**Kick-off: vacuum foam gripper for palletising robots**

Our integrators need a foam gripper that picks heavy slabs, crates and mixed film-wrapped goods without changeover. We expect to sell 120 a year.

**Loads**
- Rated payload is 160 kg, with a flat, airtight top of at least 400 × 400 mm.
- Smaller goods weigh up to 40 kg and have sealed tops down to 300 × 200 mm. They lie either way round, within 20 mm of the tool's centre.
- The holding force is at least twice the load's weight at rest. Nothing slips at 0.3 g upward and sideways together, with friction 0.5.

**Robot**
- The flange is ISO 9409-1-125-6-M10 with a 160 h8 rim.
- The tool weighs at most 18 kg.
- It stands at most 340 mm high and fits in 400 × 400 mm in plan, cables and hoses apart.

**Supplies**
- Air comes at 6 bar through one 10 mm hose, with at most 500 Nl/min used while gripping. There is no vacuum line on site.
- The robot's I/O gives 24 V DC, 0.2 A, through one 25-pin D-sub lead.

**Operation**
- A cell stop or a loss of 24 V must not drop the load. The cell is fenced.
- The robot needs a signal that a pick has succeeded.
- Halls are dusty, at 5 to 40 °C. Noise stays under 80 dB(A) at 1 m.
- One person changes the worn gripping face on the robot, without tools, in 5 minutes.

**Cost**
- The aim is €2,000 a unit and no more than €6,000 of tooling in all.

**Shop and suppliers**
- We are a small robot-tooling firm with sawing, turning, milling, sheet work and printing in house. Outside firms cast, mould, forge, extrude, coat, weld, and cut rubber and foam, and we buy pneumatics from the catalogue.

**Design reasoning**

## What the loads ask of the vacuum

160 kg weighs 1,570 N, so the pad must hold 3,140 N. A multistage ejector reaches about −75 kPa. I let the robot move at −60 kPa, which asks for 3,140 / 0.060 = 523 cm² of open cells.

The small load is harder. A 300 × 200 mm top leaves much of the pad open to the room, and those cells must not spoil the vacuum.

## Where the vacuum comes from, and how open cells shut

| Choice | Option | Result |
|---|---|---|
| Source | Floor blower, about −35 kPa | 548 cm² × 35 kPa = 1,920 N: too weak, and it needs a thick hose |
| | **Ejectors in the tool, 6 bar** | 548 cm² × 60 kPa = 3,290 N |
| Open cells | Fixed restrictors passing 18 Nl/min | 32 open cells leak 576 Nl/min |
| | **Ball valves with a small bleed** | 32 × 4.8 = 154 Nl/min |
| Pad size, in cells of 31 × 32 mm | 6 × 7 cells | 411 cm² needs 76 kPa: out of reach |
| | **7 × 8 cells** | 548 cm² needs 57 kPa |
| | 8 × 9 cells | 48 open cells share 1,440 Nl/min, 30 each: too little to shut them |

Four bought three-stage cartridges use 4 × 105 = 420 Nl/min and draw up to 1,440 Nl/min. An 8 mm steel ball should lift at about 38 Nl/min, an estimate to be tested.

The worst-placed small load fully covers 4 × 6 = 24 cells. The other 32 can draw 1,440 / 32 = 45 Nl/min each, so they shut. With nothing under the pad, 56 cells draw 26 each and none shuts. The switch then reads almost nothing, which is a clear "missed pick".

A 0.8 mm bleed past each seat lets a cell that seals late even out. The ball's 21 mN on a 5 mm seat then opens it at about 1 kPa.

## A pad that seals but doesn't fold

The pad is 300 × 350 mm, with cells of 31 × 32 mm and webs of 8. Between a held cell and an open one, the air pushes the web sideways. Bending grows with the square of the height, so webs running through 38 mm of foam would be stressed 8.5 times as much as webs 13 mm high.

I therefore bond two layers. The 13 mm face carries the cells. The 25 mm layer above has only a 20 mm hole over each cell, which leaves webs of 19 and 20.

The foam sits on a 6 mm aluminium plate with a dust mesh under it. Ten thumb screws hold this pad, so it comes off by hand and the valves stay behind.

The gasket above the plate has mostly narrower webs, 5 mm, and its windows total 571 cm². This is more than the foam's cells, so the vacuum draws the plate up harder than any load in the brief can pull it down. The thumb screws don't carry the load.

## The chamber and the generator above it

The chamber body is one 27 mm block: 14 mm for the valve stack, 5 mm of air space and an 8 mm deck. Twelve posts back the valve carrier.

The generator is a 120 × 33.5 mm profile, 218 long, with a cover at each end. Cutting its 76 × 25.5 mm room from solid would need 109 mm of reach from both ends, and a box with a lid would add a long seal. A profile die is the one large tooling item that I accept. It serves about 26 m of profile a year.

Two T-slots in the top take the tube's screws. The ejector is two housings, four cartridges and a tie bar, and slides out with the supply cover. Its housings seal on their end faces, so they keep 0.5 mm of play all round. The tie bar is 0.6 mm longer than the cartridges, whose plastic grows about 120 × 80×10⁻⁶ × 30 = 0.3 mm when 30 K warmer.

## Reaching the robot

A 203.2 mm square tube with 12.7 mm walls, 187 long, joins generator and flange. Both screw patterns are reached through its open ends, the switch sits at its mouth and the valve on its left wall. A solid block would be far too heavy: the tube is already 9,677 mm² × 187 mm × 2.7 g/cm³ = 4.9 kg before drilling.

At 1.3 g straight up, leaving out the sideways 0.3 g, load and tool pull 175 × 9.81 × 1.3 = 2,230 N:
- **Tube roof:** 1,116 N × 53.6 mm / 1,450 mm³ = 41 MPa across the 74 mm opening and the dowel holes, where 6061-T6 yields at about 240.
- **T-slot lips:** 279 N a nut, or 140 N × 3.7 mm / 30 mm³ = 17 MPa on each lip, beside the screw's preload.
- **Not shown yet:** the sideways pull's tipping moment, fatigue at the holes and the preload must be worked out before release.

Two dowels locate each of the joints under the tube and under the generator.

## Pieces, materials and processes

The €6,000 tooling limit rules out a mould for the 265 × 315 mm valve carrier, so it is milled. Flat pieces are cut straight from sheet.

| Piece | Material | Process and what it asks |
|---|---|---|
| Mounting tube | 6061-T6 | sawn from stock tube, milled, painted; underside faced by 0.6 |
| Chamber body | 6061-T6 | milled from two sides, anodised; round corners |
| Valve carrier | acetal | milled; the drill's point forms each seat |
| Ball retainer, foam plate | 5052-H32 | laser-cut; clinched standoffs |
| Foam layer, foam face | closed-cell EPDM | laser-cut |
| Generator body | 6063-T6 | extruded, sawn, milled |
| Covers | 6061-T6 | milled, anodised |
| Ejector housings | 6061-T6 | milled; round-ended pockets |
| Tie bar | brass | hexagon bar, turned |
| Cell gaskets, silencer pads | sponge, felt | cut with steel-rule dies |
| Cover gaskets, rear seal, mesh | nitrile, sponge, polyester | laser-cut |
| Switch bracket | S355, 2 mm | laser-cut, bent, painted |

Bought whole are the cartridges, valve manifold, vacuum switch, balls, fittings, hoses, seals and fasteners.

## Air, signals and a stop of the cell

The valve has two coils, and its spool stays put when power fails. Both coils and the switch take 2 × 42 + 25 = 109 mA. A 10 mm hose feeds the generator from the valve, and a 4 mm hose joins the gauge port to the switch. The switch's lead runs through two clips to the manifold, so one D-sub lead serves everything.

## Assembly and service

1. Build the ejector on the supply cover, slide it into the generator body and close both ends.
2. Screw the generator on from inside the chamber.
3. Turn the chamber over. Lay in cord, carrier, balls and retainer.
4. Slide in the slot nuts and bolt on the tube, then fit valve, switch and leads.
5. Draw up the pad with the thumb screws, and lay the hoses.

For service, the pad drops off by hand. The ejector comes out forwards after four screws, once its hoses are off.

## Check against the brief

- **160 kg at twice its weight:** met by calculation, 2.1 times at −60 kPa and 2.6 at −75. The proof load must confirm it, and the switch's error must stay inside the 2.7 kPa in hand at −60.
- **0.3 g up and sideways:** slip is met by calculation for 160 kg, to be tested for smaller goods. 0.5 × (3,290 − 1.3 × 1,570) / 160 = 3.9 m/s², or 0.40 g. But 471 N sideways tips a load off once its middle hangs 1,249 × 150 / 471 = 398 mm below the pad, if not sooner. The buyer must name the tallest load; how far it tilts is to be worked out and tested.
- **40 kg on 300 × 200 mm:** to be tested. 24 cells need 785 N / 235 cm² = 33 kPa while the bleeds leak.
- **Flange:** met, with a 160 H8 recess and the standard's holes.
- **Mass:** met, 15 of 18 kg.
- **Size:** met, 307 of 340 mm high and 348 × 350 of 400 × 400 mm in plan.
- **Air and current:** met, 420 of 500 Nl/min and 109 of 200 mA.
- **Stop or loss of 24 V:** met while the air stays on.
- **Pick signal:** met for airtight loads that cover the pad, at −60 kPa. For smaller goods the switch's setting is to be tested: with their leak they may not reach −60, and a lost load still reads about −37. A second switch point in between must be added.
- **Dust, temperature, noise, 5-minute pad change:** to be tested. The thumb screws take 180 turns off and on, which leaves under 1.7 s for each; if that fails, quarter-turn fasteners must replace them.
- **Cost:** not costed. The stock tube, sheet parts, bought cartridges and single profile die serve it. Quotes must be set against €2,000 a unit and €6,000 of tooling before release.

One weak spot that I don't accept:
- A loss of air releases the load. With one valve, shutting off the air is also how the gripper lets go, so a non-return valve at the chamber would hold the load for good. Before release, an air tank behind a non-return valve, ahead of the 10 mm hose, must be sized, costed and proven to feed the ejectors while a pressure switch has the robot set 160 kg down. A burst hose, or a power cut that stops robot and compressor and outlasts the tank, would still drop the load, so the cell's gate must stay locked while one hangs. The model still lacks the tank, its non-return valve, the pressure switch and the gate's lock.

Weak spots that stay open:
- Plain porous cartons may reach only −30 to −35 kPa, good for about 80 kg. The switch then needs a lower setting and can miss a drop. Until a load sensor is added, such cartons must stay barred.
- Pressing the foam 5 to 8 mm takes about 1.8 to 2.9 kN at 366 N/mm, for foam of 50 kPa at 25%. Beyond about 12 mm the face's webs may lie over before the vacuum acts. The buyer must confirm that robot and goods bear the push.
- The foam plate is held only at its rim, so its gasket is squeezed least in the middle. The squeeze there must be worked out, and the plate stiffened if it is too little.

design.py (build123d, millimetres) builds the pieces and their assembly, and ends with product, the parts list, where each made piece names the folder of its shop programs. Its other words: bodies: what moves as one, the first standing still; joins: how the copies of a body hold; joints: a tree, each at 0 in the pose drawn; holds_by: the pair that keeps a setting, or hand, or load; stops: copies that meet at the end of a range; cables: drawn only; order: each copy with the way it comes from, and how far; show: about six seconds of the product at work; stands: false if it is held, hung or bolted down; mounted: what a wall, door or bench holds; flexes: a piece that bends as the hinge; part_of: the larger machine; in_place: wound, tied or threaded where it sits; carries: the load of its use; yearly: how many are made in a year; spec: the ratings, loads, sizes and flows of such a product; drives: what moves each axis; tools: tool points with their payload. Part 1 of 2:

FILE: design.py
import math

from build123d import *


# ---- Threads: major diameter, pitch, tap drill
M2_5, M3, M4, M6, M8 = (2.5, 0.45, 2.05), (3, 0.5, 2.5), (4, 0.7, 3.3), (6, 1, 5), (8, 1.25, 6.8)
G18, G14, G38 = (9.73, 0.907, 8.8), (13.16, 1.337, 11.8), (16.66, 1.337, 15.25)  # ISO 228 pipe threads
CLEAR_M3, CLEAR_M4, CLEAR_M6, CLEAR_M8 = 3.4, 4.5, 6.6, 9
LEAD_IN = 0.5
POINT = 0.3  # height of a 118 degree drill's point, by its diameter

# ---- Pad
PAD_W, PAD_L, PAD_R = 300, 350, 15
FOAM_T, FACE_T = 25, 13  # two bonded layers; only the thin face has the cells, so that their webs are low and stand
FOAM_HOLE = 20  # over each cell, in the thick layer, which bears the air's side pressure
SQUEEZE = 16  # 42% of the foam
PLATE_T = 6  # carries foam and mesh, and comes off with them; stiff enough to squeeze its gasket from the rim alone
CELL_COLUMNS, CELL_ROWS, CELL_PITCH_X, CELL_PITCH_Y, CELL_WEB, CELL_R = 7, 8, 39, 40, 8, 4  # suction cells, 548 cm2 in all
CELL_W, CELL_L = CELL_PITCH_X - CELL_WEB, CELL_PITCH_Y - CELL_WEB
CELLS = [((i - (CELL_COLUMNS - 1) / 2) * CELL_PITCH_X, (j - (CELL_ROWS - 1) / 2) * CELL_PITCH_Y) for j in range(CELL_ROWS) for i in range(CELL_COLUMNS)]
WINDOW_W, WINDOW_L = 22, 26  # over each cell, in the plate
MESH_W, MESH_L, MESH_T = 272, 320, 0.2  # polyester dust mesh with openings of 0.2, bedded in the foam's adhesive
KNOB_EDGE, KNOB_SIDE_Y, KNOB_END_X = 10, 133, 75
KNOBS = [(s * (PAD_W / 2 - KNOB_EDGE), k * KNOB_SIDE_Y) for s in (-1, 1) for k in (-1, 0, 1)] + [(k * KNOB_END_X, s * (PAD_L / 2 - KNOB_EDGE)) for s in (-1, 1) for k in (-1, 1)]
KNOB_D, KNOB_H, KNOB_COLLAR_D, KNOB_COLLAR_H, KNOB_FLUTES, KNOB_SCREW = 20, 10, 14.5, 4, 24, 30
KNOB_NECK_D, KNOB_NECK_H, KNOB_FLUTE = 12, 0.8, 0.9
STANDOFF_D, STANDOFF_H, STANDOFF_BORE, STANDOFF_DEEP = 8.7, 12, 9.4, 8.5  # M6 clinch standoffs that take the thumb screws

# ---- Chamber body and cell valves
BODY_T, DECK_T = 27, 8
RECESS_W, RECESS_L, RECESS_R, RECESS_PLAY = 266, 316, 14, 0.6  # takes carrier, retainer and gaskets
LEDGE = 8
CELL_GASKET_T, CELL_GASKET_FITTED, CELL_GASKET_HOLE = 3, 2, 6.5  # sponge on both faces of the retainer, squeezed by a third
CELL_GASKET_WEB = 5  # narrower than the foam's webs, so that the vacuum draws the plate against its gasket under any load that hangs
CELL_GASKET_CORNER = 8  # radius of its four corner windows, which leaves a rim outside them
RETAINER_T, REST_W, REST_L = 2, 6.6, 20  # keeps the balls in when the pad is off; each rests in a slot
CARRIER_T, POCKET_D, POCKET_DEEP, SEAT_D, BALL_D = 8, 8.3, 6, 5, 8
# A steel ball of 2.1 g lifts at about 38 Nl/min. A covered cell draws 18 at most with the whole pad covered and 28 with half of it, so it stays open.
# Up to 35 uncovered cells draw more, and shut. With nothing under the pad each draws 25: none shuts, and no vacuum builds up.
BYPASS_W, BYPASS_L, BYPASS_DEEP = 5.5, 15, 5.5  # slots that lead air past an open ball
BLEED_D, BLEED_AT = 0.8, 5.5  # 4.8 Nl/min pass a shut ball, so that a cell which seals late opens again
BLEEDS = [(x - math.copysign(BLEED_AT, x), y) for x, y in CELLS]
SPACER_D, SPACER_CLEAR, SPACER_BORE = 5.4, 3.6, 6.2  # clinch standoffs in the retainer, which bear on the posts and set the gasket's squeeze
SPACER_H = RETAINER_T + CELL_GASKET_FITTED + CARRIER_T
RECESS_DEEP = CELL_GASKET_FITTED + SPACER_H
CHAMBER_DEEP = BODY_T - DECK_T
SEAT_Z = POCKET_DEEP + POINT * (POCKET_D - SEAT_D)
BALL_REST = math.sqrt(BALL_D**2 - REST_W**2) / 2
BALL_LIFT = CELL_GASKET_FITTED + SEAT_Z - math.sqrt(BALL_D**2 - SEAT_D**2) / 2 - BALL_REST
POST_D, POST_XS, POST_YS = 12, (-107, 0, 107), (-120, -40, 40, 120)  # the vacuum draws the carrier against them
POSTS = [(x, y) for y in POST_YS for x in POST_XS]
POST_THREAD, POST_DRILL = 9, 10.5  # M3, for the carrier screws
CORD_D, CORD_GROOVE_W, CORD_GROOVE_DEEP = 3, 4, 2.1  # sponge cord on the ledge
DECK_RING_W, DECK_RING_L, DECK_RING_R = 108, 190, 14  # O-ring under the generator
DECK_RING_D, DECK_GROOVE_W, DECK_GROOVE_DEEP = 2.5, 3.3, 1.9
SUCTION_X, SUCTION_Y, SUCTION_W, SUCTION_L = 19, -35, 18, 80  # windows from chamber to generator
SUCTIONS = [(s * SUCTION_X, SUCTION_Y) for s in (-1, 1)]
SPARE_PORTS = [(90, -120), (-90, 120)]

# ---- Generator
GEN_W, GEN_H, GEN_L, GEN_R = 120, 33.5, 218, 3
SLOT_X, SLOT_MOUTH, SLOT_LIP, SLOT_W, SLOT_SIDE, SLOT_DEEP, SLOT_FLOOR = 48.5, 10, 3, 17.4, 6, 10, 9.4
SLOT_R = 1.6  # inside corners of the covers' slots
VOID_W, VOID_H, VOID_R = 76, 25.5, 8  # the ejector's room
SIDE_VOID_X, SIDE_VOID_Y, SIDE_VOID_W, SIDE_VOID_H = 45, -1, 8, 9
SCREW_ROWS = (-75, -25, 25, 75)
GEN_SCREWS = [(s * SIDE_VOID_X, y) for s in (-1, 1) for y in SCREW_ROWS]  # from inside the chamber
DOWEL_D, DOWEL_L, DOWEL_TIGHT, DOWEL_SLIP, DOWEL_Y = 5, 12, 0.02, 0.03, 50
DOWELS = [(SIDE_VOID_X, -DOWEL_Y), (-SIDE_VOID_X, DOWEL_Y)]
TUBE_DOWELS = [(0, s * DOWEL_Y) for s in (-1, 1)]  # pressed into the tube's floor
TUBE_DOWEL_OUT, TUBE_DOWEL_DEEP = 2.8, 3  # their holes in the generator are blind
COVER_T, COVER_CLEAR = 20, 0.3  # covers and gaskets stay clear of the deck, so that the body sits on its O-ring
COVER_GASKET_T, COVER_GASKET_FITTED = 1, 0.8  # 50 Shore A
COVER_SCREW_X, COVER_SCREW_LOW, COVER_SCREW_PITCH, COVER_SINK, COVER_THREAD = 54, 5.5, 12, 8.6, 11
COVER_SCREWS = [(s * COVER_SCREW_X, COVER_SCREW_LOW - GEN_H / 2 + k * COVER_SCREW_PITCH) for s in (-1, 1) for k in (0, 1)]
INLET_X, INLET_D, INLET_THREAD, INLET_DRILL = 12.5, 6, 9, 11.5
TOP_PORT_X, TOP_PORT_THREAD, TOP_PORT_DRILL = 24, 8, 10  # gauge port at the left, plugged blow-off port at the right
SENSE_D, SENSE_Y, RISER_D = 3.5, -9.5, 4  # their drillings to the vacuum room
RISER_DEEP = GEN_H / 2 - SENSE_Y + 2
EXHAUST_X, EXHAUST_W, EXHAUST_H = 18, 31, 14

# ---- Ejector
CARTRIDGE_XS = (-29, -INLET_X, INLET_X, 29)
CARTRIDGE_D, CARTRIDGE_L, SPIGOT_L, SOCKET_D, SOCKET_PLAY, SOCKET_DEEP = 16, 120, 9, 14, 0.1, 9.5
RING_D, RING_BORE, RING_GROOVE_D, RING_GROOVE_W, RING_GROOVE_AT = 1.5, 11, 11.6, 2, 5
HOUSING_PLAY = 0.5  # the ejector slides in and out freely: both its housings seal on their end faces
FRONT_T, FRONT_SCREW_Y, FRONT_THREAD = 22, 8.4, 9.5
GALLERY_W, GALLERY_DEEP, GALLERY_RING_R, GALLERY_GROOVE_DEEP, FEED_D = 6, 7, 5, 1.2, 5
REAR_BORE, REAR_WALL, PLENUM_W, PLENUM_H, PLENUM_L = 9, 3.5, 67, 15, 12
REAR_SEAL_T, REAR_SEAL_FITTED = 3, 2  # sponge between rear housing and exhaust cover, which parts vacuum from exhaust
TIE_AF, TIE_STUD, TIE_RELIEF_D, TIE_RELIEF_W, TIE_THREAD = 7, 8, 3, 1.5, 12
EDGE = 0.3  # small chamfers
CARTRIDGE_PLAY = 0.6  # for its tolerance and 30 K of warming
TIE_L = CARTRIDGE_L + CARTRIDGE_PLAY
TIE_SEAL_D, TIE_SEAL_T = 8, 1  # under the tie screw, whose hole joins vacuum and exhaust
FELT_T, FELT_COUNT, FELT_PLAY, FELT_R, FELT_SLOT_W, FELT_SLOT_H = 8, 6, 0.1, 8.5, 59, 9
FELT_DEEP = FELT_COUNT * FELT_T

# ---- Inside of the bought ejector cartridge
INTAKE_D, INTAKE_END, THROAT_D, THROAT_AT, JET_D = 6, 1, 1.35, 10, 1.8
# Each stage: start and end of its chamber, mixing bore, and the mouth of its diffuser
STAGES = {1: (6, 16, 2.8, 3.8), 2: (26, 44, 4.8, 6), 3: (54, 72, 7, 9)}
STAGE_D, SPOUT_WALL, SPOUT_GAP, ENTRY, MIXING_L, FIRST_WINDOW = 13, 1, 2, 0.8, 10, 6
GRID_SLOTS, GRID_W, GRID_L, GRID_PITCH, GRID_AT = 3, 1.5, 8, 2.5, 10.5  # ribbed windows that back the flaps
FLAP_T, FLAP_RING, FLAP_L, FLAP_TONGUE, FLAP_SWING = 0.5, 4, 13, 110, 8
FLAP_HINGE = (STAGE_D / 2 - FLAP_T) * math.cos(math.radians(FLAP_TONGUE / 2))

# ---- Mounting tube; its top face has the centring recess and the screw and pin holes of ISO 9409-1-125-6-M10
TUBE, TUBE_WALL, TUBE_L = 203.2, 12.7, 187
FLANGE_PCD, FLANGE_HOLE, FLANGE_DOWEL, FLANGE_OPENING = 125, 10.5, 10, 74
FLANGE_RIM, FLANGE_RECESS = 160, 3  # H8, on the flange's rim of 160 h8; its floor is the machined seat
FLOOR_SKIM = 0.6  # the underside is faced flat and parallel to that seat
FLOOR_T = TUBE_WALL - FLOOR_SKIM
TUBE_SCREWS = [(s * SLOT_X, y) for s in (-1, 1) for y in SCREW_ROWS]
RATING_HOLES = [(y, z) for y in (-34, 34) for z in (-22, 22)]
NUT_L, NUT_W, NUT_B, NUT_RIB, NUT_NECK, NUT_BALL = 20, 16.6, 6, 2.5, 9.7, 4

# ---- Valve manifold: x along its stack, z out from the wall
VALVE_DROP = 6  # its middle, under the tube's
VALVE_SCREWS = [(x, y) for x in (-65.5, 65.5) for y in (-73, 73)]
STATION, END_PLATE, MANIFOLD_H, MANIFOLD_DEEP = 25, 43.5, 98, 156
FOOT_L, FOOT_T, FOOT_DEEP = 144, 12, 162
BLOCK_H, VALVE_GASKET, VALVE_H, VALVE_DEEP = 48, 1, 46.5, 150
BOSS_D, BOSS_Y = 22, 86  # port bosses on the rear face
OUTLET_Z, MAINS_X, MAINS_Z, WAY_D, WAY_PITCH = 18, 34, 36, 8, 14
SPOOL_Z, SPOOL_D, SPOOL_BORE_L, SPOOL_STROKE = 68, 12, 80, 10
HOUSING_TOP, HOUSING_H, HOUSING_DEEP, HOUSING_STEP, HOUSING_STEP_H = 91, 34.5, 90, 66, 57
DSUB_X, DSUB_SHELL, DSUB_W, DSUB_T, DSUB_FLANGE, DSUB_HOOD, DSUB_TAIL_W = 84, 5, 55, 15.4, 6.7, 37, 34  # 25-pin D-sub
DSUB_SCREWS = [(DSUB_X, s * 23.5) for s in (-1, 1)]
LEAD_D, LEAD_END_X, LEAD_SAG = 8.5, -269, 2.5
GLAND_X, GLAND_Z, GLAND_L = 81, 18, 12  # entry of the switch's lead

# ---- Vacuum switch and its bracket
SWITCH, SWITCH_DEEP, SWITCH_UP, SWITCH_Y = 30, 24, 30, -90
SWITCH_SCREWS = [(-10, -10), (10, 10)]
SWITCH_PORT_L, SWITCH_PLUG_Y, SWITCH_PLUG_L, SWITCH_LEAD_D = 12, -11, 8, 3.5
DISPLAY_W, DISPLAY_H, DISPLAY_UP, KEY_W, KEY_H, KEY_PITCH, KEY_DOWN = 24, 18, 2.3, 7.5, 3.4, 8.5, 11
BRACKET_T, BRACKET_BEND, BRACKET_H, BRACKET_FOOT, BRACKET_CORNER = 2, 2, 44, 25, 2
BRACKET_WINDOW_W, BRACKET_WINDOW_LOW, BRACKET_WINDOW_TOP, BRACKET_SLOT_W, BRACKET_SLOT_LOW = 13.5, 13.6, 37, 5.2, 6.1
BRACKET_SCREWS = [(-8, 16), (8, 16)]
CLIP_D, CLIP_T, CLIP_REACH, CLIP_LEGS = SWITCH_LEAD_D, 1.2, 9.5, 2.6  # clips of the switch's lead
FLOOR_CLIP, WALL_CLIP_Z, CLIP_THREAD = (4, 65), 30, 9

# ---- Fittings and hoses
ELBOW_HEX, ELBOW_HEX_H, ELBOW_AXIS, ELBOW_D, ELBOW_REACH, ELBOW_STOP, ELBOW_BORE = 17, 6, 18, 15.5, 21, 5, 7
ELBOW_SPIGOT, ELBOW_COLLAR, ELBOW_TILT, OUTLET_TILT = 11, 2.5, 6, 25
GAUGE_HEX, GAUGE_HEX_H, GAUGE_H, GAUGE_STOP = 11, 9.6, 12.6, 1
BUSHES = {"large": (19, 5, G38, 7, G14, 1, 19), "small": (17, 4, G14, 7, G18, 2, 17.5)}  # flats, height, male thread and length, female thread, seal's height and diameter
PLUG_D, PLUG_H, PLUG_SEAL, PLUG_THREAD = 14, 3, 0.6, 6.6
FEED_HOSE, FEED_BORE, FEED_BEND, FEED_FRONT_X, FEED_REAR_X = 10, 7, 30, -80, -96  # hose from valve to generator
SENSE_HOSE, SENSE_BORE, SENSE_BEND, SENSE_UP, SENSE_TURN_Y = 4, 2.5, 12, 14, -48  # hose to the switch

# ---- Heights and places
PLATE_Z = FACE_T + FOAM_T
BODY_Z = PLATE_Z + PLATE_T
RETAINER_Z = BODY_Z + CELL_GASKET_FITTED
CARRIER_Z = RETAINER_Z + RETAINER_T + CELL_GASKET_FITTED
BALL_Z = RETAINER_Z + RETAINER_T + BALL_REST
DECK_Z = BODY_Z + BODY_T
GEN_Z = DECK_Z + GEN_H / 2
GEN_TOP = DECK_Z + GEN_H
TUBE_Z = GEN_TOP + TUBE / 2 - FLOOR_SKIM
FLOOR_Z = GEN_TOP + FLOOR_T
VALVE_Z = TUBE_Z - VALVE_DROP
COVER_Y = GEN_L / 2 + COVER_GASKET_FITTED
TOP_PORT_Y = -COVER_Y - COVER_T / 2
CARTRIDGE_Y = FRONT_T - COVER_Y
REAR_Y = CARTRIDGE_Y + TIE_L
REAR_T = COVER_Y - REAR_SEAL_FITTED - REAR_Y
FELT_Y = REAR_Y + REAR_T - FELT_DEEP

UP, DOWN = (Align.CENTER, Align.CENTER, Align.MIN), (Align.CENTER, Align.CENTER, Align.MAX)


def fore(x, y, z):
    """A place whose z looks at the front and whose y is up."""
    return Location((x, y, z), (90, 0, 0))


def aft(x, y, z):
    """A place whose z looks to the rear and whose y is up."""
    return Location(Plane((x, y, z), x_dir=(-1, 0, 0), z_dir=(0, 1, 0)))


def under(x, y, z):
    """A place whose z looks down."""
    return Location((x, y, z), (180, 0, 0))


MANIFOLD = Location(Plane((-TUBE / 2, 0, VALVE_Z), x_dir=(0, 0, 1), z_dir=(-1, 0, 0)))
SWITCH_AT = fore(0, SWITCH_Y, FLOOR_Z + SWITCH_UP)
GAUGE_AT = Location((-TOP_PORT_X, TOP_PORT_Y, GEN_TOP))
INLET_ELBOW = fore(INLET_X, -COVER_Y - COVER_T, GEN_Z) * Rot(0, 0, 180 - ELBOW_TILT)
OUTLET_ELBOW = aft(-TUBE / 2 - OUTLET_Z, BOSS_Y, VALVE_Z) * Rot(0, 0, -90 - OUTLET_TILT)
SUPPLY_ELBOW = aft(-TUBE / 2 - MAINS_Z, BOSS_Y, VALVE_Z - MAINS_X) * Rot(0, 0, 0)
ELBOWS = [INLET_ELBOW, OUTLET_ELBOW, SUPPLY_ELBOW]
MUFFLER_AT = aft(-TUBE / 2 - MAINS_Z, BOSS_Y, VALVE_Z + MAINS_X)
CLIPS = [Location((FLOOR_CLIP[0] - CLIP_REACH, FLOOR_CLIP[1], FLOOR_Z)),
         aft((TUBE_WALL - TUBE) / 2 - CLIP_REACH, TUBE_L / 2, TUBE_Z + WALL_CLIP_Z) * Rot(0, 0, 180)]
LARGE_BUSH_Z = DECK_Z + BUSHES["large"][5]
SMALL_BUSH_Z = LARGE_BUSH_Z + BUSHES["large"][1] + BUSHES["small"][5]
PLUG_SEATS = [(TOP_PORT_X, TOP_PORT_Y, GEN_TOP), *[(x, y, SMALL_BUSH_Z + BUSHES["small"][1]) for x, y in SPARE_PORTS]]


def spot(place, x=0, y=0, z=0):
    """A point of a placed piece, in the product."""
    return tuple((place * Pos(x, y, z)).position)


# ---- Features that several pieces share; each works down from the current places
def drilled(d, depth):
    """A blind hole with its drill's point."""
    Cylinder(d / 2, depth, align=DOWN, mode=Mode.SUBTRACT)
    with Locations((0, 0, -depth)):
        Cone(0, d / 2, POINT * d, align=DOWN, mode=Mode.SUBTRACT)


def tapped(size, depth, drill):
    """A blind tapped hole."""
    Cylinder(size[0] / 2, depth, align=DOWN, mode=Mode.SUBTRACT)
    drilled(size[2], drill)


def bored(d, depth, mouth=0):
    """A flat-bottomed or through hole, with a chamfer at its mouth."""
    Cylinder(d / 2, depth, align=DOWN, mode=Mode.SUBTRACT)
    if mouth:
        Cone(d / 2 - 0.1, d / 2 + mouth, mouth + 0.1, align=DOWN, mode=Mode.SUBTRACT)


def turned(points):
    """The half section of a round piece, from (radius, z) points."""
    with BuildSketch(Plane.XZ) as section:
        with BuildLine():
            Polyline(*points, close=True)
        make_face()
    return section.sketch


def band(w, h, r, width):
    """The plan of a groove that runs round a rounded rectangle."""
    with BuildSketch() as plan:
        RectangleRounded(w + width, h + width, r + width / 2)
        RectangleRounded(w - width, h - width, r - width / 2, mode=Mode.SUBTRACT)
    return plan.sketch


def generator_corners(inside, clear=0):
    """The corners of the generator's section with its two T-slots, counter-clockwise: x, y, radius."""
    top, edge = GEN_H / 2, 0.5
    slot = [(SLOT_MOUTH / 2, 0, edge), (SLOT_MOUTH / 2, SLOT_LIP, edge), (SLOT_W / 2, SLOT_LIP, inside), (SLOT_W / 2, SLOT_SIDE, inside), (SLOT_FLOOR / 2, SLOT_DEEP, inside)]
    slot += [(-x, down, r) for x, down, r in slot[::-1]]
    right = [(GEN_W / 2, clear - top, edge), (GEN_W / 2, top, GEN_R), *[(SLOT_X + x, top - down, r) for x, down, r in slot]]
    return right + [(-x, y, r) for x, y, r in right[::-1]]


def rounded_outline(corners):
    """A face from x, y, radius corners."""
    with BuildSketch() as outline:
        Polygon(*[c[:2] for c in corners], align=None)
        for x, y, r in corners:
            if r:
                fillet(outline.vertices().sort_by_distance((x, y, 0))[0], r)
    return outline.sketch


# ---- Pad
def make_foam_layer():
    with BuildPart() as foam:
        with BuildSketch():
            RectangleRounded(PAD_W, PAD_L, PAD_R)
            with Locations(*CELLS):
                Circle(FOAM_HOLE / 2, mode=Mode.SUBTRACT)
        extrude(amount=FOAM_T)
    return foam.part


def make_foam_face():
    with BuildPart() as foam:
        with BuildSketch():
            RectangleRounded(PAD_W, PAD_L, PAD_R)
            with Locations(*CELLS):
                RectangleRounded(CELL_W, CELL_L, CELL_R, mode=Mode.SUBTRACT)
        extrude(amount=FACE_T)
    return foam.part


def make_dust_mesh():
    with BuildPart() as mesh:
        with BuildSketch():
            RectangleRounded(MESH_W, MESH_L, CELL_R)
        extrude(amount=MESH_T)
    return mesh.part


def make_foam_plate():
    with BuildPart() as plate:
        with BuildSketch():
            RectangleRounded(PAD_W, PAD_L, PAD_R)
            with Locations(*CELLS):
                RectangleRounded(WINDOW_W, WINDOW_L, CELL_R, mode=Mode.SUBTRACT)
            with Locations(*KNOBS):
                Circle(STANDOFF_D / 2, mode=Mode.SUBTRACT)
        extrude(amount=PLATE_T)
    return plate.part


# ---- Cell valves and chamber
INSERT_W, INSERT_L, INSERT_R = RECESS_W - 2 * RECESS_PLAY, RECESS_L - 2 * RECESS_PLAY, RECESS_R


def gasket_window(x, y):
    """Width, length, radius and middle of a cell's window in the gaskets. Toward the rim and toward a post it ends with the plate's window."""
    half_w, half_l = (CELL_PITCH_X - CELL_GASKET_WEB) / 2, (CELL_PITCH_Y - CELL_GASKET_WEB) / 2
    posts = [post_y for post_x, post_y in POSTS if abs(post_x - x) < half_w]
    left, right = [WINDOW_W / 2 if s * x == CELLS[-1][0] else half_w for s in (-1, 1)]
    front, rear = [WINDOW_L / 2 if s * y == CELLS[-1][1] or y + s * CELL_PITCH_Y / 2 in posts else half_l for s in (-1, 1)]
    radius = CELL_GASKET_CORNER if (abs(x), abs(y)) == CELLS[-1] else CELL_R
    return left + right, front + rear, radius, x + (right - left) / 2, y + (rear - front) / 2


GASKET_WINDOWS = [gasket_window(x, y) for x, y in CELLS]


def make_cell_gasket():
    with BuildPart() as gasket:
        with BuildSketch():
            RectangleRounded(INSERT_W, INSERT_L, INSERT_R)
            for width, length, radius, x, y in GASKET_WINDOWS:
                with Locations((x, y)):
                    RectangleRounded(width, length, radius, mode=Mode.SUBTRACT)
            with Locations(*POSTS):
                Circle(CELL_GASKET_HOLE / 2, mode=Mode.SUBTRACT)
        extrude(amount=CELL_GASKET_T)
    return gasket.part


def make_ball_retainer():
    """Each ball rests in the middle of a slot, and air passes at the slot's ends."""
    with BuildPart() as retainer:
        with BuildSketch():
            RectangleRounded(INSERT_W, INSERT_L, INSERT_R)
            with Locations(*CELLS):
                SlotOverall(REST_L, REST_W, mode=Mode.SUBTRACT)
            with Locations(*POSTS):
                Circle(SPACER_D / 2, mode=Mode.SUBTRACT)
        extrude(amount=RETAINER_T)
    return retainer.part


def make_valve_carrier():
    with BuildPart() as carrier:
        with BuildSketch():
            RectangleRounded(INSERT_W, INSERT_L, INSERT_R)
            with Locations(*CELLS):
                Circle(SEAT_D / 2, mode=Mode.SUBTRACT)
            with Locations(*BLEEDS):
                Circle(BLEED_D / 2, mode=Mode.SUBTRACT)
        extrude(amount=CARRIER_T)
        with Locations(*[under(x, y, 0) for x, y in POSTS]):
            bored(SPACER_BORE, CARRIER_T, LEAD_IN)
        with Locations(*[under(x, y, 0) for x, y in CELLS]):
            drilled(POCKET_D, POCKET_DEEP)  # guides the ball; its point leaves the seat
        with BuildSketch():
            with Locations(*CELLS):
                SlotOverall(BYPASS_L, BYPASS_W)
        extrude(amount=BYPASS_DEEP, mode=Mode.SUBTRACT)
    return carrier.part


CORD_W, CORD_L, CORD_R = RECESS_W - LEDGE, RECESS_L - LEDGE, RECESS_R - LEDGE / 2
CHAMBER_W, CHAMBER_L, CHAMBER_R = RECESS_W - 2 * LEDGE, RECESS_L - 2 * LEDGE, RECESS_R - LEDGE


def make_chamber_body():
    with BuildPart() as body:
        with BuildSketch():
            RectangleRounded(PAD_W, PAD_L, PAD_R)
        extrude(amount=BODY_T)
        with BuildSketch():
            RectangleRounded(RECESS_W, RECESS_L, RECESS_R)
        extrude(amount=RECESS_DEEP, mode=Mode.SUBTRACT)
        chamfer(body.faces().sort_by(Axis.Z)[0].inner_wires()[0].edges(), LEAD_IN)
        with BuildSketch(Plane.XY.offset(RECESS_DEEP)):
            RectangleRounded(CHAMBER_W, CHAMBER_L, CHAMBER_R)
            with Locations(*POSTS):
                Circle(POST_D / 2, mode=Mode.SUBTRACT)
        extrude(amount=CHAMBER_DEEP - RECESS_DEEP, mode=Mode.SUBTRACT)
        with Locations(*[under(x, y, RECESS_DEEP) for x, y in POSTS]):
            tapped(M3, POST_THREAD, POST_DRILL)
        extrude(Pos(0, 0, RECESS_DEEP) * band(CORD_W, CORD_L, CORD_R, CORD_GROOVE_W), CORD_GROOVE_DEEP, mode=Mode.SUBTRACT)
        extrude(Pos(0, 0, BODY_T) * band(DECK_RING_W, DECK_RING_L, DECK_RING_R, DECK_GROOVE_W), -DECK_GROOVE_DEEP, mode=Mode.SUBTRACT)
        with BuildSketch(Plane.XY.offset(BODY_T)):
            with Locations(*SUCTIONS):
                SlotOverall(SUCTION_L, SUCTION_W, rotation=90)
            with Locations(*GEN_SCREWS):
                Circle(CLEAR_M6 / 2)
            with Locations(*SPARE_PORTS):
                Circle(G38[0] / 2)
        extrude(amount=-DECK_T, mode=Mode.SUBTRACT)
        with Locations(*[(x, y, BODY_T) for x, y in DOWELS]):
            bored(DOWEL_D - DOWEL_TIGHT, DECK_T, LEAD_IN)
        with Locations(*[under(x, y, 0) for x, y in KNOBS]):
            bored(CLEAR_M6, BODY_T)
            bored(STANDOFF_BORE, STANDOFF_DEEP, LEAD_IN)
    return body.part


# ---- Generator
def make_generator_body():
    """An extrusion along z, which runs to the rear."""
    with BuildPart() as body:
        with BuildSketch():
            add(rounded_outline(generator_corners(0.5)))
            RectangleRounded(VOID_W, VOID_H, VOID_R, mode=Mode.SUBTRACT)
            with Locations((-SIDE_VOID_X, SIDE_VOID_Y), (SIDE_VOID_X, SIDE_VOID_Y)):
                RectangleRounded(SIDE_VOID_W, SIDE_VOID_H, 1, mode=Mode.SUBTRACT)
        extrude(amount=GEN_L / 2, both=True)
        chamfer(body.faces().sort_by(Axis.Z)[0].inner_wires().sort_by(SortBy.LENGTH)[-1].edges(), LEAD_IN)  # leads the ejector in
        floor = Plane((0, -GEN_H / 2, 0), x_dir=(-1, 0, 0), z_dir=(0, 1, 0))
        with BuildSketch(floor):
            with Locations(*SUCTIONS):
                SlotOverall(SUCTION_L, SUCTION_W, rotation=90)
        extrude(amount=GEN_H / 2, mode=Mode.SUBTRACT)
        with Locations(*[floor.location * under(x, y, 0) for x, y in GEN_SCREWS]):
            bored(M6[0], GEN_H / 2)
        with Locations(*[floor.location * under(x, y, 0) for x, y in DOWELS]):
            bored(DOWEL_D + DOWEL_SLIP, GEN_H / 2, LEAD_IN)
        with Locations(*[floor.location * Pos(x, y, GEN_H) for x, y in TUBE_DOWELS]):
            bored(DOWEL_D + DOWEL_SLIP, TUBE_DOWEL_DEEP, EDGE)
        with Locations(*[(x, y, GEN_L / 2) for x, y in COVER_SCREWS], *[under(x, y, -GEN_L / 2) for x, y in COVER_SCREWS]):
            tapped(M4, COVER_THREAD, COVER_THREAD + 2)
    return body.part


def cover_screw_holes():
    with Locations(*[(x, y, COVER_T) for x, y in COVER_SCREWS]):
        bored(CLEAR_M4, COVER_T, (COVER_SINK - CLEAR_M4) / 2)


def make_supply_cover():
    with BuildPart() as cover:
        extrude(rounded_outline(generator_corners(SLOT_R, COVER_CLEAR)), COVER_T)
        cover_screw_holes()
        with Locations((INLET_X, 0, COVER_T)):  # air inlet, G1/4
            tapped(G14, INLET_THREAD, INLET_DRILL)
            bored(INLET_D, COVER_T)
        with Locations(*[Location((s * TOP_PORT_X, GEN_H / 2, COVER_T / 2), (-90, 0, 0)) for s in (-1, 1)]):  # gauge and blow-off ports, G1/8
            tapped(G18, TOP_PORT_THREAD, TOP_PORT_DRILL)
            drilled(RISER_D, RISER_DEEP)
        with Locations(*[under(s * TOP_PORT_X, SENSE_Y, 0) for s in (-1, 1)]):
            drilled(SENSE_D, COVER_T / 2)
        with Locations(*[under(0, s * FRONT_SCREW_Y, 0) for s in (-1, 1)]):
            tapped(M3, FRONT_THREAD, FRONT_THREAD + 2)
    return cover.part


def make_exhaust_cover():
    with BuildPart() as cover:
        with BuildSketch():
            add(rounded_outline(generator_corners(SLOT_R, COVER_CLEAR)))
            with Locations((-EXHAUST_X, 0), (EXHAUST_X, 0)):
                SlotOverall(EXHAUST_W, EXHAUST_H, mode=Mode.SUBTRACT)
        extrude(amount=COVER_T)
        cover_screw_holes()
    return cover.part


def make_cover_gasket():
    with BuildPart() as gasket:
        with BuildSketch():
            add(rounded_outline(generator_corners(0.5, COVER_CLEAR)))
            RectangleRounded(VOID_W, VOID_H, VOID_R, mode=Mode.SUBTRACT)
            with Locations(*COVER_SCREWS):
                Circle(CLEAR_M4 / 2, mode=Mode.SUBTRACT)
        extrude(amount=COVER_GASKET_T)
    return gasket.part


# ---- Ejector; z runs with the air
GALLERY_L = CARTRIDGE_XS[-1] - CARTRIDGE_XS[0]
EJECTOR_W, EJECTOR_H, EJECTOR_R = VOID_W - 2 * HOUSING_PLAY, VOID_H - 2 * HOUSING_PLAY, VOID_R - HOUSING_PLAY
FELT_ROOM_W, FELT_ROOM_H = EJECTOR_W - 2 * REAR_WALL, EJECTOR_H - 2 * REAR_WALL


def make_front_housing():
    with BuildPart() as housing:
        with BuildSketch():
            RectangleRounded(EJECTOR_W, EJECTOR_H, EJECTOR_R)
            with Locations((0, -FRONT_SCREW_Y), (0, FRONT_SCREW_Y)):
                Circle(CLEAR_M3 / 2, mode=Mode.SUBTRACT)
            with Locations((-TOP_PORT_X, SENSE_Y), (TOP_PORT_X, SENSE_Y)):
                Circle(SENSE_D / 2, mode=Mode.SUBTRACT)
        extrude(amount=FRONT_T)
        chamfer(housing.faces().sort_by(Axis.Z)[-1].outer_wire().edges(), EDGE)
        with BuildSketch():
            SlotCenterToCenter(GALLERY_L, GALLERY_W)
        extrude(amount=GALLERY_DEEP, mode=Mode.SUBTRACT)
        with BuildSketch():
            SlotCenterToCenter(GALLERY_L, 2 * GALLERY_RING_R + RING_GROOVE_W)
            SlotCenterToCenter(GALLERY_L, 2 * GALLERY_RING_R - RING_GROOVE_W, mode=Mode.SUBTRACT)
        extrude(amount=GALLERY_GROOVE_DEEP, mode=Mode.SUBTRACT)
        with Locations(*[(x, 0, FRONT_T) for x in CARTRIDGE_XS]):
            bored(SOCKET_D, SOCKET_DEEP, LEAD_IN)
            bored(FEED_D, FRONT_T - GALLERY_DEEP)
        with Locations((0, 0, FRONT_T)):
            tapped(M4, TIE_STUD + 1.5, TIE_STUD + 3.5)
    return housing.part


def make_rear_housing():
    """The cartridges blow into a plenum, and from there through the silencer pads."""
    with BuildPart() as housing:
        with BuildSketch():
            RectangleRounded(EJECTOR_W, EJECTOR_H, EJECTOR_R)
            Circle(CLEAR_M4 / 2, mode=Mode.SUBTRACT)
        extrude(amount=REAR_T)
        with BuildSketch(Plane.XY.offset(REAR_T)):
            SlotOverall(FELT_ROOM_W, FELT_ROOM_H)
        extrude(amount=-FELT_DEEP, mode=Mode.SUBTRACT)
        chamfer(housing.faces().sort_by(Axis.Z)[-1].edges(), EDGE)
        with BuildSketch(Plane.XY.offset(REAR_T - FELT_DEEP)):
            SlotOverall(PLENUM_W, PLENUM_H)
        extrude(amount=-PLENUM_L, mode=Mode.SUBTRACT)
        with Locations(*[under(x, 0, 0) for x in CARTRIDGE_XS]):
            bored(SOCKET_D, SOCKET_DEEP, LEAD_IN)
            bored(REAR_BORE, REAR_T - FELT_DEEP - PLENUM_L)
    return housing.part


REAR_SEAL_OPENING = 2 * EXHAUST_X + EXHAUST_W


def make_rear_seal():
    """Stuck on the exhaust cover, round its openings; its inner rim keeps the silencer pads in."""
    with BuildPart() as seal:
        with BuildSketch():
            RectangleRounded(EJECTOR_W, EJECTOR_H, EJECTOR_R)
            SlotOverall(REAR_SEAL_OPENING, EXHAUST_H, mode=Mode.SUBTRACT)
        extrude(amount=REAR_SEAL_T)
    return seal.part


def make_tie_bar():
    with BuildPart() as bar:
        with BuildSketch():
            RegularPolygon(TIE_AF / 2, 6, major_radius=False)
        extrude(amount=TIE_L)
        r = M4[0] / 2
        revolve(turned([(0, 0), (TIE_RELIEF_D / 2, 0), (TIE_RELIEF_D / 2, -TIE_RELIEF_W), (r, -TIE_RELIEF_W), (r, LEAD_IN - TIE_STUD), (r - LEAD_IN, -TIE_STUD), (0, -TIE_STUD)]), Axis.Z)
        with Locations((0, 0, TIE_L)):
            tapped(M4, TIE_THREAD, TIE_THREAD + 2)
    return bar.part


def make_silencer_pad():
    with BuildPart() as pad:
        with BuildSketch():
            RectangleRounded(FELT_ROOM_W - 2 * FELT_PLAY, FELT_ROOM_H - 2 * FELT_PLAY, FELT_R)
            SlotOverall(FELT_SLOT_W, FELT_SLOT_H, mode=Mode.SUBTRACT)
        extrude(amount=FELT_T)
    return pad.part


# ---- Ejector cartridge, bought whole and tested
def sealed_spigot(root, way):
    """The outline of a spigot with an O-ring groove, from its root to its end."""
    r, near, far = (SOCKET_D - SOCKET_PLAY) / 2, RING_GROOVE_AT - RING_GROOVE_W / 2, RING_GROOVE_AT + RING_GROOVE_W / 2
    points = [(r, 0), (r, near), (RING_GROOVE_D / 2, near), (RING_GROOVE_D / 2, far), (r, far), (r, SPIGOT_L - LEAD_IN), (r - LEAD_IN, SPIGOT_L)]
    return [(x, root + way * z) for x, z in points]


def make_ejector_cartridge():
    """A Laval nozzle and three diffusers in line; its mouldings and the keyed rings of its flaps are drawn as one"""
    inside, mouth = [(INTAKE_D / 2, -SPIGOT_L), (INTAKE_D / 2, INTAKE_END), (THROAT_D / 2, THROAT_AT)], JET_D
    for start, end, bore, wide in STAGES.values():
        spout = mouth / 2 + SPOUT_WALL
        inside += [(mouth / 2, end - SPOUT_GAP), (spout, end - SPOUT_GAP), (spout, start), (STAGE_D / 2, start), (STAGE_D / 2, end),
                   (bore / 2 + ENTRY, end), (bore / 2, end + ENTRY), (bore / 2, end + MIXING_L)]
        mouth = wide
    inside.append((mouth / 2, CARTRIDGE_L + SPIGOT_L))
    outside = [*sealed_spigot(0, -1)[::-1], (CARTRIDGE_D / 2, 0), (CARTRIDGE_D / 2, CARTRIDGE_L), *sealed_spigot(CARTRIDGE_L, 1)]
    with BuildPart() as cartridge:
        revolve(turned(outside + inside[::-1]), Axis.Z)
        window_at, wall = sum(STAGES[1][:2]) / 2, CARTRIDGE_D - STAGE_D
        with Locations(fore(0, -CARTRIDGE_D / 2, window_at), aft(0, CARTRIDGE_D / 2, window_at)):
            bored(FIRST_WINDOW, wall)
        for stage in (2, 3):
            with BuildSketch(Plane.XZ.offset(CARTRIDGE_D / 2)):
                with Locations((0, STAGES[stage][0] + GRID_AT)), GridLocations(GRID_PITCH, 0, GRID_SLOTS, 1):
                    SlotOverall(GRID_L, GRID_W, rotation=90)
            extrude(amount=-wall, mode=Mode.SUBTRACT)
            with Locations((0, 0, STAGES[stage][0])):
                add(washer(STAGE_D - 2 * FLAP_T, STAGE_D, FLAP_RING))
    return cartridge.part


def make_stage_flap():
    """The tongue of a moulded sleeve, from its root at the ring; it lies on the ribbed window."""
    with BuildPart() as flap:
        with BuildSketch(Plane.XZ.rotated((0, 0, -90 - FLAP_TONGUE / 2))):
            with Locations((STAGE_D / 2 - FLAP_T, 0)):
                Rectangle(FLAP_T, FLAP_L, align=(Align.MIN, Align.MIN))
        revolve(axis=Axis.Z, revolution_arc=FLAP_TONGUE)
    return flap.part


# ---- Mount
FLANGE_SCREWS = [(FLANGE_PCD / 2 * math.cos(math.radians(a)), FLANGE_PCD / 2 * math.sin(math.radians(a))) for a in range(0, 360, 60)]
FLANGE_DOWELS = [(0, s * FLANGE_PCD / 2) for s in (-1, 1)]
FLOOR_HOLES = [*[(x, SWITCH_Y + y) for x, y in BRACKET_SCREWS], FLOOR_CLIP]


def make_mounting_tube():
    half = TUBE / 2
    with BuildPart() as tube:
        with BuildSketch(Plane.XZ):
            Rectangle(TUBE, TUBE)
            Rectangle(TUBE - 2 * TUBE_WALL, TUBE - 2 * TUBE_WALL, mode=Mode.SUBTRACT)
        extrude(amount=TUBE_L / 2, both=True)
        with Locations((0, 0, -half)):
            Box(TUBE, TUBE_L, FLOOR_SKIM, align=UP, mode=Mode.SUBTRACT)
        with Locations((0, 0, half)):
            bored(FLANGE_RIM, FLANGE_RECESS, LEAD_IN)
        with Locations((0, 0, half - FLANGE_RECESS)):
            bored(FLANGE_OPENING, TUBE_WALL, LEAD_IN)
            with Locations(*FLANGE_SCREWS):
                bored(FLANGE_HOLE, TUBE_WALL)
            with Locations(*FLANGE_DOWELS):
                bored(FLANGE_DOWEL, TUBE_WALL, LEAD_IN)
        with Locations(under(0, 0, FLOOR_SKIM - half)):
            with Locations(*[(x, -y) for x, y in TUBE_SCREWS]):
                bored(CLEAR_M8, FLOOR_T)
            with Locations(*[(x, -y) for x, y in FLOOR_HOLES]):
                bored(M4[0], FLOOR_T)
            with Locations(*[(x, -y) for x, y in TUBE_DOWELS]):
                bored(DOWEL_D - DOWEL_TIGHT, FLOOR_T, LEAD_IN)
        with Locations(*[Location((-half, y, z - VALVE_DROP), (0, -90, 0)) for z, y in VALVE_SCREWS]):
            bored(M8[0], TUBE_WALL)
        with Locations(*[Location((half, y, z), (0, 90, 0)) for y, z in RATING_HOLES]):
            bored(M3[0], TUBE_WALL)
        with Locations(aft(TUBE_WALL / 2 - half, TUBE_L / 2, WALL_CLIP_Z)):
            tapped(M4, CLIP_THREAD, CLIP_THREAD + 2)
    return tube.part


def bracket_window():
    """The corners of the window for the switch's port and plug, with the slot under it: x, height, radius."""
    w, s = BRACKET_WINDOW_W / 2, BRACKET_SLOT_W / 2
    right = [(s, BRACKET_SLOT_LOW, s - 0.1), (s, BRACKET_WINDOW_LOW, 1.5), (w, BRACKET_WINDOW_LOW, 2.5), (w, BRACKET_WINDOW_TOP, 2.5)]
    return right + [(-x, z, r) for x, z, r in right[::-1]]


def make_switch_bracket():
    t = BRACKET_T
    with BuildPart() as bracket:
        side = rounded_outline([(0, 0, BRACKET_BEND + t), (BRACKET_FOOT, 0, 0), (BRACKET_FOOT, t, 0), (t, t, BRACKET_BEND), (t, BRACKET_H, 0), (0, BRACKET_H, 0)])
        extrude(Plane.YZ * side, SWITCH / 2, both=True)
        fillet(bracket.edges().filter_by(Axis.Y).group_by(Axis.Z)[-1] + bracket.edges().filter_by(Axis.Z).group_by(Axis.Y)[-1], BRACKET_CORNER)
        extrude(Plane.XZ * rounded_outline(bracket_window()), -t, mode=Mode.SUBTRACT)
        with Locations(*[fore(x, 0, SWITCH_UP + z) for x, z in SWITCH_SCREWS]):
            bored(CLEAR_M3, t)
        with Locations(*[(x, y, t) for x, y in BRACKET_SCREWS]):
            bored(CLEAR_M4, t)
    return bracket.part


# ---- Valve manifold, bought whole
def port_boss(x, z):
    """A G1/4 port on the manifold's rear face."""
    with Locations(Location((x, BOSS_Y, z), (-90, 0, 0))):
        Cylinder(BOSS_D / 2, BOSS_Y - MANIFOLD_DEEP / 2, align=DOWN)
        bored(G14[0], INLET_THREAD)


def way(start, end):
    """A straight air passage."""
    with Locations(Plane(start, z_dir=Vector(start) - Vector(end))):
        bored(WAY_D, (Vector(start) - Vector(end)).length)
    with Locations(end):
        Sphere(WAY_D / 2 + 0.5, mode=Mode.SUBTRACT)


def end_plate(side):
    """The lower plate has the supply port, the upper one the exhaust."""
    with BuildPart() as plate:
        with Locations((side * (STATION + END_PLATE) / 2, 0)):
            Box(END_PLATE, MANIFOLD_DEEP, MANIFOLD_H, align=UP)
        fillet([e for e in plate.edges() if e.center().Z > 1 and abs(e.center().X) > STATION / 2 + 1], 3)
        with BuildSketch():
            with Locations((side * (FOOT_L + STATION) / 4, 0)):
                Rectangle((FOOT_L - STATION) / 2, FOOT_DEEP)
            with Locations(*[p for p in VALVE_SCREWS if p[0] * side > 0]):
                Circle(CLEAR_M8 / 2, mode=Mode.SUBTRACT)
        extrude(amount=FOOT_T)
        fillet([e for e in plate.edges().filter_by(Axis.Z) if abs(e.center().X) > FOOT_L / 2 - 0.1], 3)
        port_boss(side * MAINS_X, MAINS_Z)
        turn = (side * MAINS_X, -side * WAY_PITCH, MAINS_Z)
        way((0, -side * WAY_PITCH, MAINS_Z), turn)
        way((side * MAINS_X, BOSS_Y, MAINS_Z), turn)
    return plate.part


def make_supply_end_plate():
    return end_plate(-1)


def make_exhaust_end_plate():
    return end_plate(1)


def make_manifold_block():
    with BuildPart() as block:
        Box(STATION, MANIFOLD_DEEP, BLOCK_H, align=UP)
        Box(STATION, FOOT_DEEP, FOOT_T, align=UP)
        chamfer([e for e in block.edges().filter_by(Axis.Z)], 0.4)
        port_boss(0, OUTLET_Z)
        way((0, BOSS_Y, OUTLET_Z), (0, 0, OUTLET_Z))
        way((0, 0, BLOCK_H), (0, 0, OUTLET_Z))
        for side in (-1, 1):
            way((side * STATION / 2, -side * WAY_PITCH, MAINS_Z), (0, -side * WAY_PITCH, MAINS_Z))
            way((0, -side * WAY_PITCH, BLOCK_H), (0, -side * WAY_PITCH, MAINS_Z))
    return block.part


def make_valve_gasket():
    with BuildPart() as gasket:
        with BuildSketch(Plane.XY.offset(BLOCK_H)):
            Rectangle(STATION - 0.6, VALVE_DEEP)
            with GridLocations(0, WAY_PITCH, 1, 3):
                Circle(WAY_D / 2, mode=Mode.SUBTRACT)
        extrude(amount=VALVE_GASKET)
    return gasket.part


VALVE_TOP = BLOCK_H + VALVE_GASKET + VALVE_H
LAMP_AT, LAMP = (-5, 3.5 - VALVE_DEEP / 2, VALVE_TOP - 4.5), (5.2, 8, 10.4)


def make_valve_body():
    with BuildPart() as valve:
        with Locations((0, 0, VALVE_TOP)):
            Box(STATION - 0.6, VALVE_DEEP, VALVE_H, align=DOWN)
        fillet(valve.edges().filter_by(Axis.Y).group_by(Axis.Z)[-1], 1)
        with Locations((0, 0, SPOOL_Z)):
            Cylinder(SPOOL_D / 2, SPOOL_BORE_L, rotation=(90, 0, 0), mode=Mode.SUBTRACT)
            with GridLocations(0, WAY_PITCH, 1, 3):
                bored(WAY_D, SPOOL_Z)
        with Locations(LAMP_AT):
            Box(*LAMP, mode=Mode.SUBTRACT)
    return valve.part


def make_valve_window():
    with BuildPart() as lamp:
        with Locations(LAMP_AT):
            Box(*LAMP)
    return lamp.part


def make_valve_spool():
    """As drawn its waist joins the outlet to the exhaust; at the other end of its stroke, to the supply."""
    r, a, b = SPOOL_D / 2 - 0.03, -WAY_PITCH - WAY_D / 2, WAY_PITCH + WAY_D / 2 - SPOOL_STROKE
    start, end = -SPOOL_BORE_L / 2, SPOOL_BORE_L / 2 - SPOOL_STROKE
    with BuildPart() as spool:
        revolve(turned([(0, start), (r, start), (r, a), (2.5, a), (2.5, b), (r, b), (r, end), (0, end)]), Axis.Z)
    return spool.part

def make_connector_housing():
    low = STATION / 2 + END_PLATE
    with BuildPart() as housing:
        side = rounded_outline([(low, FOOT_T, 0), (FOOT_L / 2, FOOT_T, 0), (FOOT_L / 2, 0, 0), (HOUSING_TOP, 0, 0), (HOUSING_TOP, HOUSING_H, 1.5),
                                (HOUSING_STEP, HOUSING_H, 0), (HOUSING_STEP, HOUSING_STEP_H, 4), (low, HOUSING_STEP_H, 0)])
        extrude(Plane.XZ * side, HOUSING_DEEP / 2, both=True)
        with Locations(Location((GLAND_X, HOUSING_DEEP / 2 + GLAND_L, GLAND_Z), (-90, 0, 0))):
            Cylinder(6, GLAND_L, align=DOWN)
            bored(SWITCH_LEAD_D + 0.1, GLAND_L)
    return housing.part


def d_shape(w, h):
    """The keyed outline of a D-sub shell."""
    with BuildSketch() as shell:
        Trapezoid(w, h, 80, rotation=90)
        fillet(shell.vertices(), 2)
    return shell.sketch


def make_dsub_socket():
    with BuildPart() as socket:
        with Locations((DSUB_X, 0, HOUSING_H)):
            Box(9, DSUB_W - 2, 0.6, align=UP)
        extrude(Pos(DSUB_X, 0, HOUSING_H) * d_shape(40, 8.8), DSUB_SHELL)
        extrude(Pos(DSUB_X, 0, HOUSING_H + 0.6) * d_shape(39, 7.8), DSUB_SHELL, mode=Mode.SUBTRACT)
        with Locations(*[(x, y, HOUSING_H + DSUB_SHELL) for x, y in DSUB_SCREWS]):  # jack posts
            Cylinder(2.5, DSUB_SHELL, align=DOWN)
            bored(M2_5[0], DSUB_SHELL - 0.6)
    return socket.part


DSUB_LOW = HOUSING_H + DSUB_SHELL
DSUB_TOP = DSUB_LOW + DSUB_FLANGE + DSUB_HOOD


def make_dsub_plug():
    with BuildPart() as plug:
        right = [(DSUB_TAIL_W / 2 + 3, DSUB_LOW + 1, 0), (DSUB_TAIL_W / 2 + 3, DSUB_LOW + DSUB_FLANGE + 2, 1), (DSUB_TAIL_W / 2, DSUB_LOW + DSUB_FLANGE + 6, 3), (DSUB_TAIL_W / 2, DSUB_TOP, 3)]
        extrude(Plane.YZ.offset(DSUB_X) * rounded_outline(right + [(-y, z, r) for y, z, r in right[::-1]]), DSUB_T / 2 - 0.4, both=True)
        with Locations((DSUB_X, 0, DSUB_LOW)):
            Box(DSUB_T, DSUB_W, DSUB_FLANGE, align=UP)
        extrude(Pos(DSUB_X, 0, DSUB_LOW) * d_shape(38.8, 7.6), 1 - DSUB_SHELL)
        with Locations(*[(x, y, DSUB_LOW + DSUB_FLANGE) for x, y in DSUB_SCREWS]):
            bored(2.9, DSUB_FLANGE)
            bored(5, 2.7)
        with Locations((DSUB_X, 0, DSUB_TOP)):
            bored(LEAD_D + 0.1, 10)
    return plug.part


# ---- Vacuum switch, bought whole; z looks to the front
def make_switch_case():
    with BuildPart() as case:
        with BuildSketch():
            RectangleRounded(SWITCH, SWITCH, 2)
        extrude(amount=SWITCH_DEEP)
        chamfer(case.faces().sort_by(Axis.Z)[-1].edges(), 0.6)
        with Locations((-SWITCH / 2, 0, SWITCH_DEEP / 2)):
            Box(2, 7.5, 8)  # the vent's cap
        with BuildSketch(Plane.XY.offset(SWITCH_DEEP)):
            with Locations((0, DISPLAY_UP)):
                RectangleRounded(DISPLAY_W, DISPLAY_H, 1)
        extrude(amount=-1, mode=Mode.SUBTRACT)
        Cylinder(5, SWITCH_PORT_L, align=DOWN)
        with Locations((0, SWITCH_PLUG_Y)):
            Box(10, 6, SWITCH_PLUG_L, align=DOWN)  # keyed plug of the lead
        with Locations(under(0, 0, -SWITCH_PORT_L)):
            bored(SENSE_HOSE, SWITCH_PORT_L - 1, LEAD_IN)
            bored(SENSE_BORE, SWITCH_PORT_L + 3)
        with Locations(under(0, SWITCH_PLUG_Y, -SWITCH_PLUG_L)):
            bored(SWITCH_LEAD_D + 0.1, 4)
        with Locations(*[under(x, y, 0) for x, y in SWITCH_SCREWS]):
            bored(M3[0], 6)
    return case.part


def make_switch_display():
    with BuildPart() as display:
        with BuildSketch():
            RectangleRounded(DISPLAY_W, DISPLAY_H, 1)
        extrude(amount=-1)
    return display.part


def key(outer_radius):
    with BuildPart() as cap:
        w, h = KEY_W / 2, KEY_H / 2
        extrude(rounded_outline([(-w, -h, 0.7), (w, -h, outer_radius), (w, h, outer_radius), (-w, h, 0.7)]), 0.8)
    return cap.part


def make_set_key():
    return key(0.7)


def make_arrow_key():
    return key(1.6)


# ---- Fittings, bought
def hexagon(flats, height):
    """A hexagon with chamfered corners, standing on z = 0."""
    r = flats / math.sqrt(3)
    with BuildPart() as nut:
        with BuildSketch():
            RegularPolygon(r, 6)
        extrude(amount=height)
        revolve(turned([(0, 0), (flats / 2 - 0.1, 0), (r + 0.1, 0.8), (r + 0.1, height - 0.8), (flats / 2 - 0.1, height), (0, height)]), Axis.Z, mode=Mode.INTERSECT)
    return nut.part


def shank(size, length):
    """A male thread with its chamfer, down from z = 0."""
    r, c = size[0] / 2, 0.6 * size[1]
    revolve(turned([(0, 0), (r, 0), (r, c - length), (r - c, -length), (0, -length)]), Axis.Z)


def key_socket(flats, top, depth):
    with BuildSketch(Plane.XY.offset(top)) as socket:
        RegularPolygon(flats / 2, 6, major_radius=False)
    extrude(socket.sketch, -depth, mode=Mode.SUBTRACT)


def collar_seat(hose):
    bored(hose + 2, 4)
    with Locations((0, 0, -3)):
        bored(hose + 3, 1)


def make_elbow_stud():
    with BuildPart() as stud:
        add(hexagon(ELBOW_HEX, ELBOW_HEX_H))
        shank(G14, 7)
        Cylinder(ELBOW_SPIGOT / 2, ELBOW_HEX_H + 5, align=UP)  # the body sits on this
        Cylinder(ELBOW_BORE / 2, 30, mode=Mode.SUBTRACT)
    return stud.part


def make_elbow_body():
    """The hose goes in from +x."""
    leg = ELBOW_HEX - 0.4
    with BuildPart() as body:
        with Locations((0, 0, ELBOW_HEX_H)):
            Cylinder(leg / 2, ELBOW_AXIS - ELBOW_HEX_H - 2, align=UP)
        with Locations(Location((0, 0, ELBOW_AXIS), (0, 90, 0))):
            Cylinder(ELBOW_D / 2, ELBOW_REACH - ELBOW_COLLAR, align=UP)
            Sphere(ELBOW_D / 2 - 0.1)
            Cylinder(ELBOW_D / 2 + 0.3, 1.2)  # cross rib
        with BuildSketch(Plane.XY.offset(ELBOW_HEX_H)):
            Polygon((-4, 7), (-9.4, 0), (-4, -7), align=None)
        extrude(amount=4)
        rib = rounded_outline([(-9.2, ELBOW_HEX_H + 1, 0), (-4, ELBOW_HEX_H + 1, 0), (2, ELBOW_AXIS + ELBOW_D / 2 + 0.3, 0), (-9.2, ELBOW_AXIS + ELBOW_D / 2 + 0.3, 6)])
        extrude(Plane.XZ * rib, 0.6, both=True)
        with Locations((0, 0, ELBOW_AXIS)):
            bored(ELBOW_BORE, ELBOW_AXIS)
            Sphere(ELBOW_BORE / 2 + 0.3, mode=Mode.SUBTRACT)
        with Locations(Location((ELBOW_REACH, 0, ELBOW_AXIS), (0, 90, 0))):
            bored(FEED_HOSE, ELBOW_REACH - ELBOW_STOP)
            bored(ELBOW_BORE - 0.2, ELBOW_REACH)
        with Locations(Location((ELBOW_REACH - ELBOW_COLLAR, 0, ELBOW_AXIS), (0, 90, 0))):
            collar_seat(FEED_HOSE)
        with Locations(under(0, 0, ELBOW_HEX_H)):
            bored(ELBOW_SPIGOT, 5)
    return body.part


def collar(hose, rim, height):
    """The release collar of a push-in fitting, with the barb that keeps it in."""
    r = hose / 2
    with BuildPart() as ring:
        revolve(turned([(r + 0.1, -4), (r + 1, -4), (r + 1.5, -3), (r + 1, -3), (r + 1, height - 1.3), (rim / 2, height - 1.3), (rim / 2, height), (r + 0.6, height), (r + 0.1, height - 0.5)]), Axis.Z)
    return ring.part


def make_elbow_collar():
    return collar(FEED_HOSE, 15.2, ELBOW_COLLAR)


def make_gauge_fitting():
    with BuildPart() as fitting:
        add(hexagon(GAUGE_HEX, GAUGE_HEX_H))
        shank(G18, 6)
        with Locations((0, 0, GAUGE_HEX_H)):
            bored(SENSE_HOSE, GAUGE_HEX_H - GAUGE_STOP)
            bored(SENSE_BORE, 20)
            collar_seat(SENSE_HOSE)
    return fitting.part


def make_gauge_collar():
    return collar(SENSE_HOSE, 9.6, GAUGE_H - GAUGE_HEX_H)


def make_muffler():
    with BuildPart() as muffler:
        add(hexagon(ELBOW_HEX, 5))
        shank(G14, 7)
        with Locations((0, 0, 5)):
            Cone(7, 5.5, 16, align=UP)
        with Locations(under(0, 0, -7)):
            bored(WAY_D, 25)
    return muffler.part


def bush(size):
    flats, height, male, length, female, *_ = BUSHES[size]
    with BuildPart() as part:
        add(hexagon(flats, height))
        shank(male, length)
        with Locations((0, 0, height)):
            bored(female[0], 8)
            bored(female[2], height + length)
    return part.part


def make_large_bush():
    return bush("large")


def make_small_bush():
    return bush("small")


def washer(bore, outside, height):
    with BuildPart() as ring:
        Cylinder(outside / 2, height, align=UP)
        Cylinder(bore / 2, height, align=UP, mode=Mode.SUBTRACT)
    return ring.part


def make_large_seal():
    return washer(G38[0] + 0.1, BUSHES["large"][6], BUSHES["large"][5])


def make_small_seal():
    return washer(G14[0] + 0.1, BUSHES["small"][6], BUSHES["small"][5])


def make_plug_seal():
    return washer(G18[0] + 0.1, PLUG_D - 2, PLUG_SEAL)


def make_port_plug():
    with BuildPart() as plug:
        Cylinder(PLUG_D / 2, PLUG_H, align=UP)
        chamfer(plug.edges().filter_by(GeomType.CIRCLE), 0.4)
        shank(G18, PLUG_THREAD)
        key_socket(5, PLUG_H, 4.5)
    return plug.part


def hose(points, d, bore, bend):
    with BuildPart() as tube:
        with BuildLine() as path:
            FilletPolyline(*points, radius=bend)
        with BuildSketch(Plane(points[0], z_dir=Vector(points[1]) - Vector(points[0]))):
            Circle(d / 2)
            Circle(bore / 2, mode=Mode.SUBTRACT)
        sweep(path=path.wire())
    return tube.part


def make_feed_hose():
    """From the generator's elbow along its left side, and up behind the tube's wall to the valve."""
    start, end = spot(INLET_ELBOW, ELBOW_STOP, 0, ELBOW_AXIS), spot(OUTLET_ELBOW, ELBOW_STOP, 0, ELBOW_AXIS)
    front = (FEED_FRONT_X, start[1], start[2] + (start[0] - FEED_FRONT_X) * math.tan(math.radians(ELBOW_TILT)))
    rise = (FEED_REAR_X, end[1], end[2] - (FEED_REAR_X - end[0]) / math.tan(math.radians(OUTLET_TILT)))
    return hose([start, front, (FEED_REAR_X, end[1], GEN_Z - 1), rise, end], FEED_HOSE, FEED_BORE, FEED_BEND)
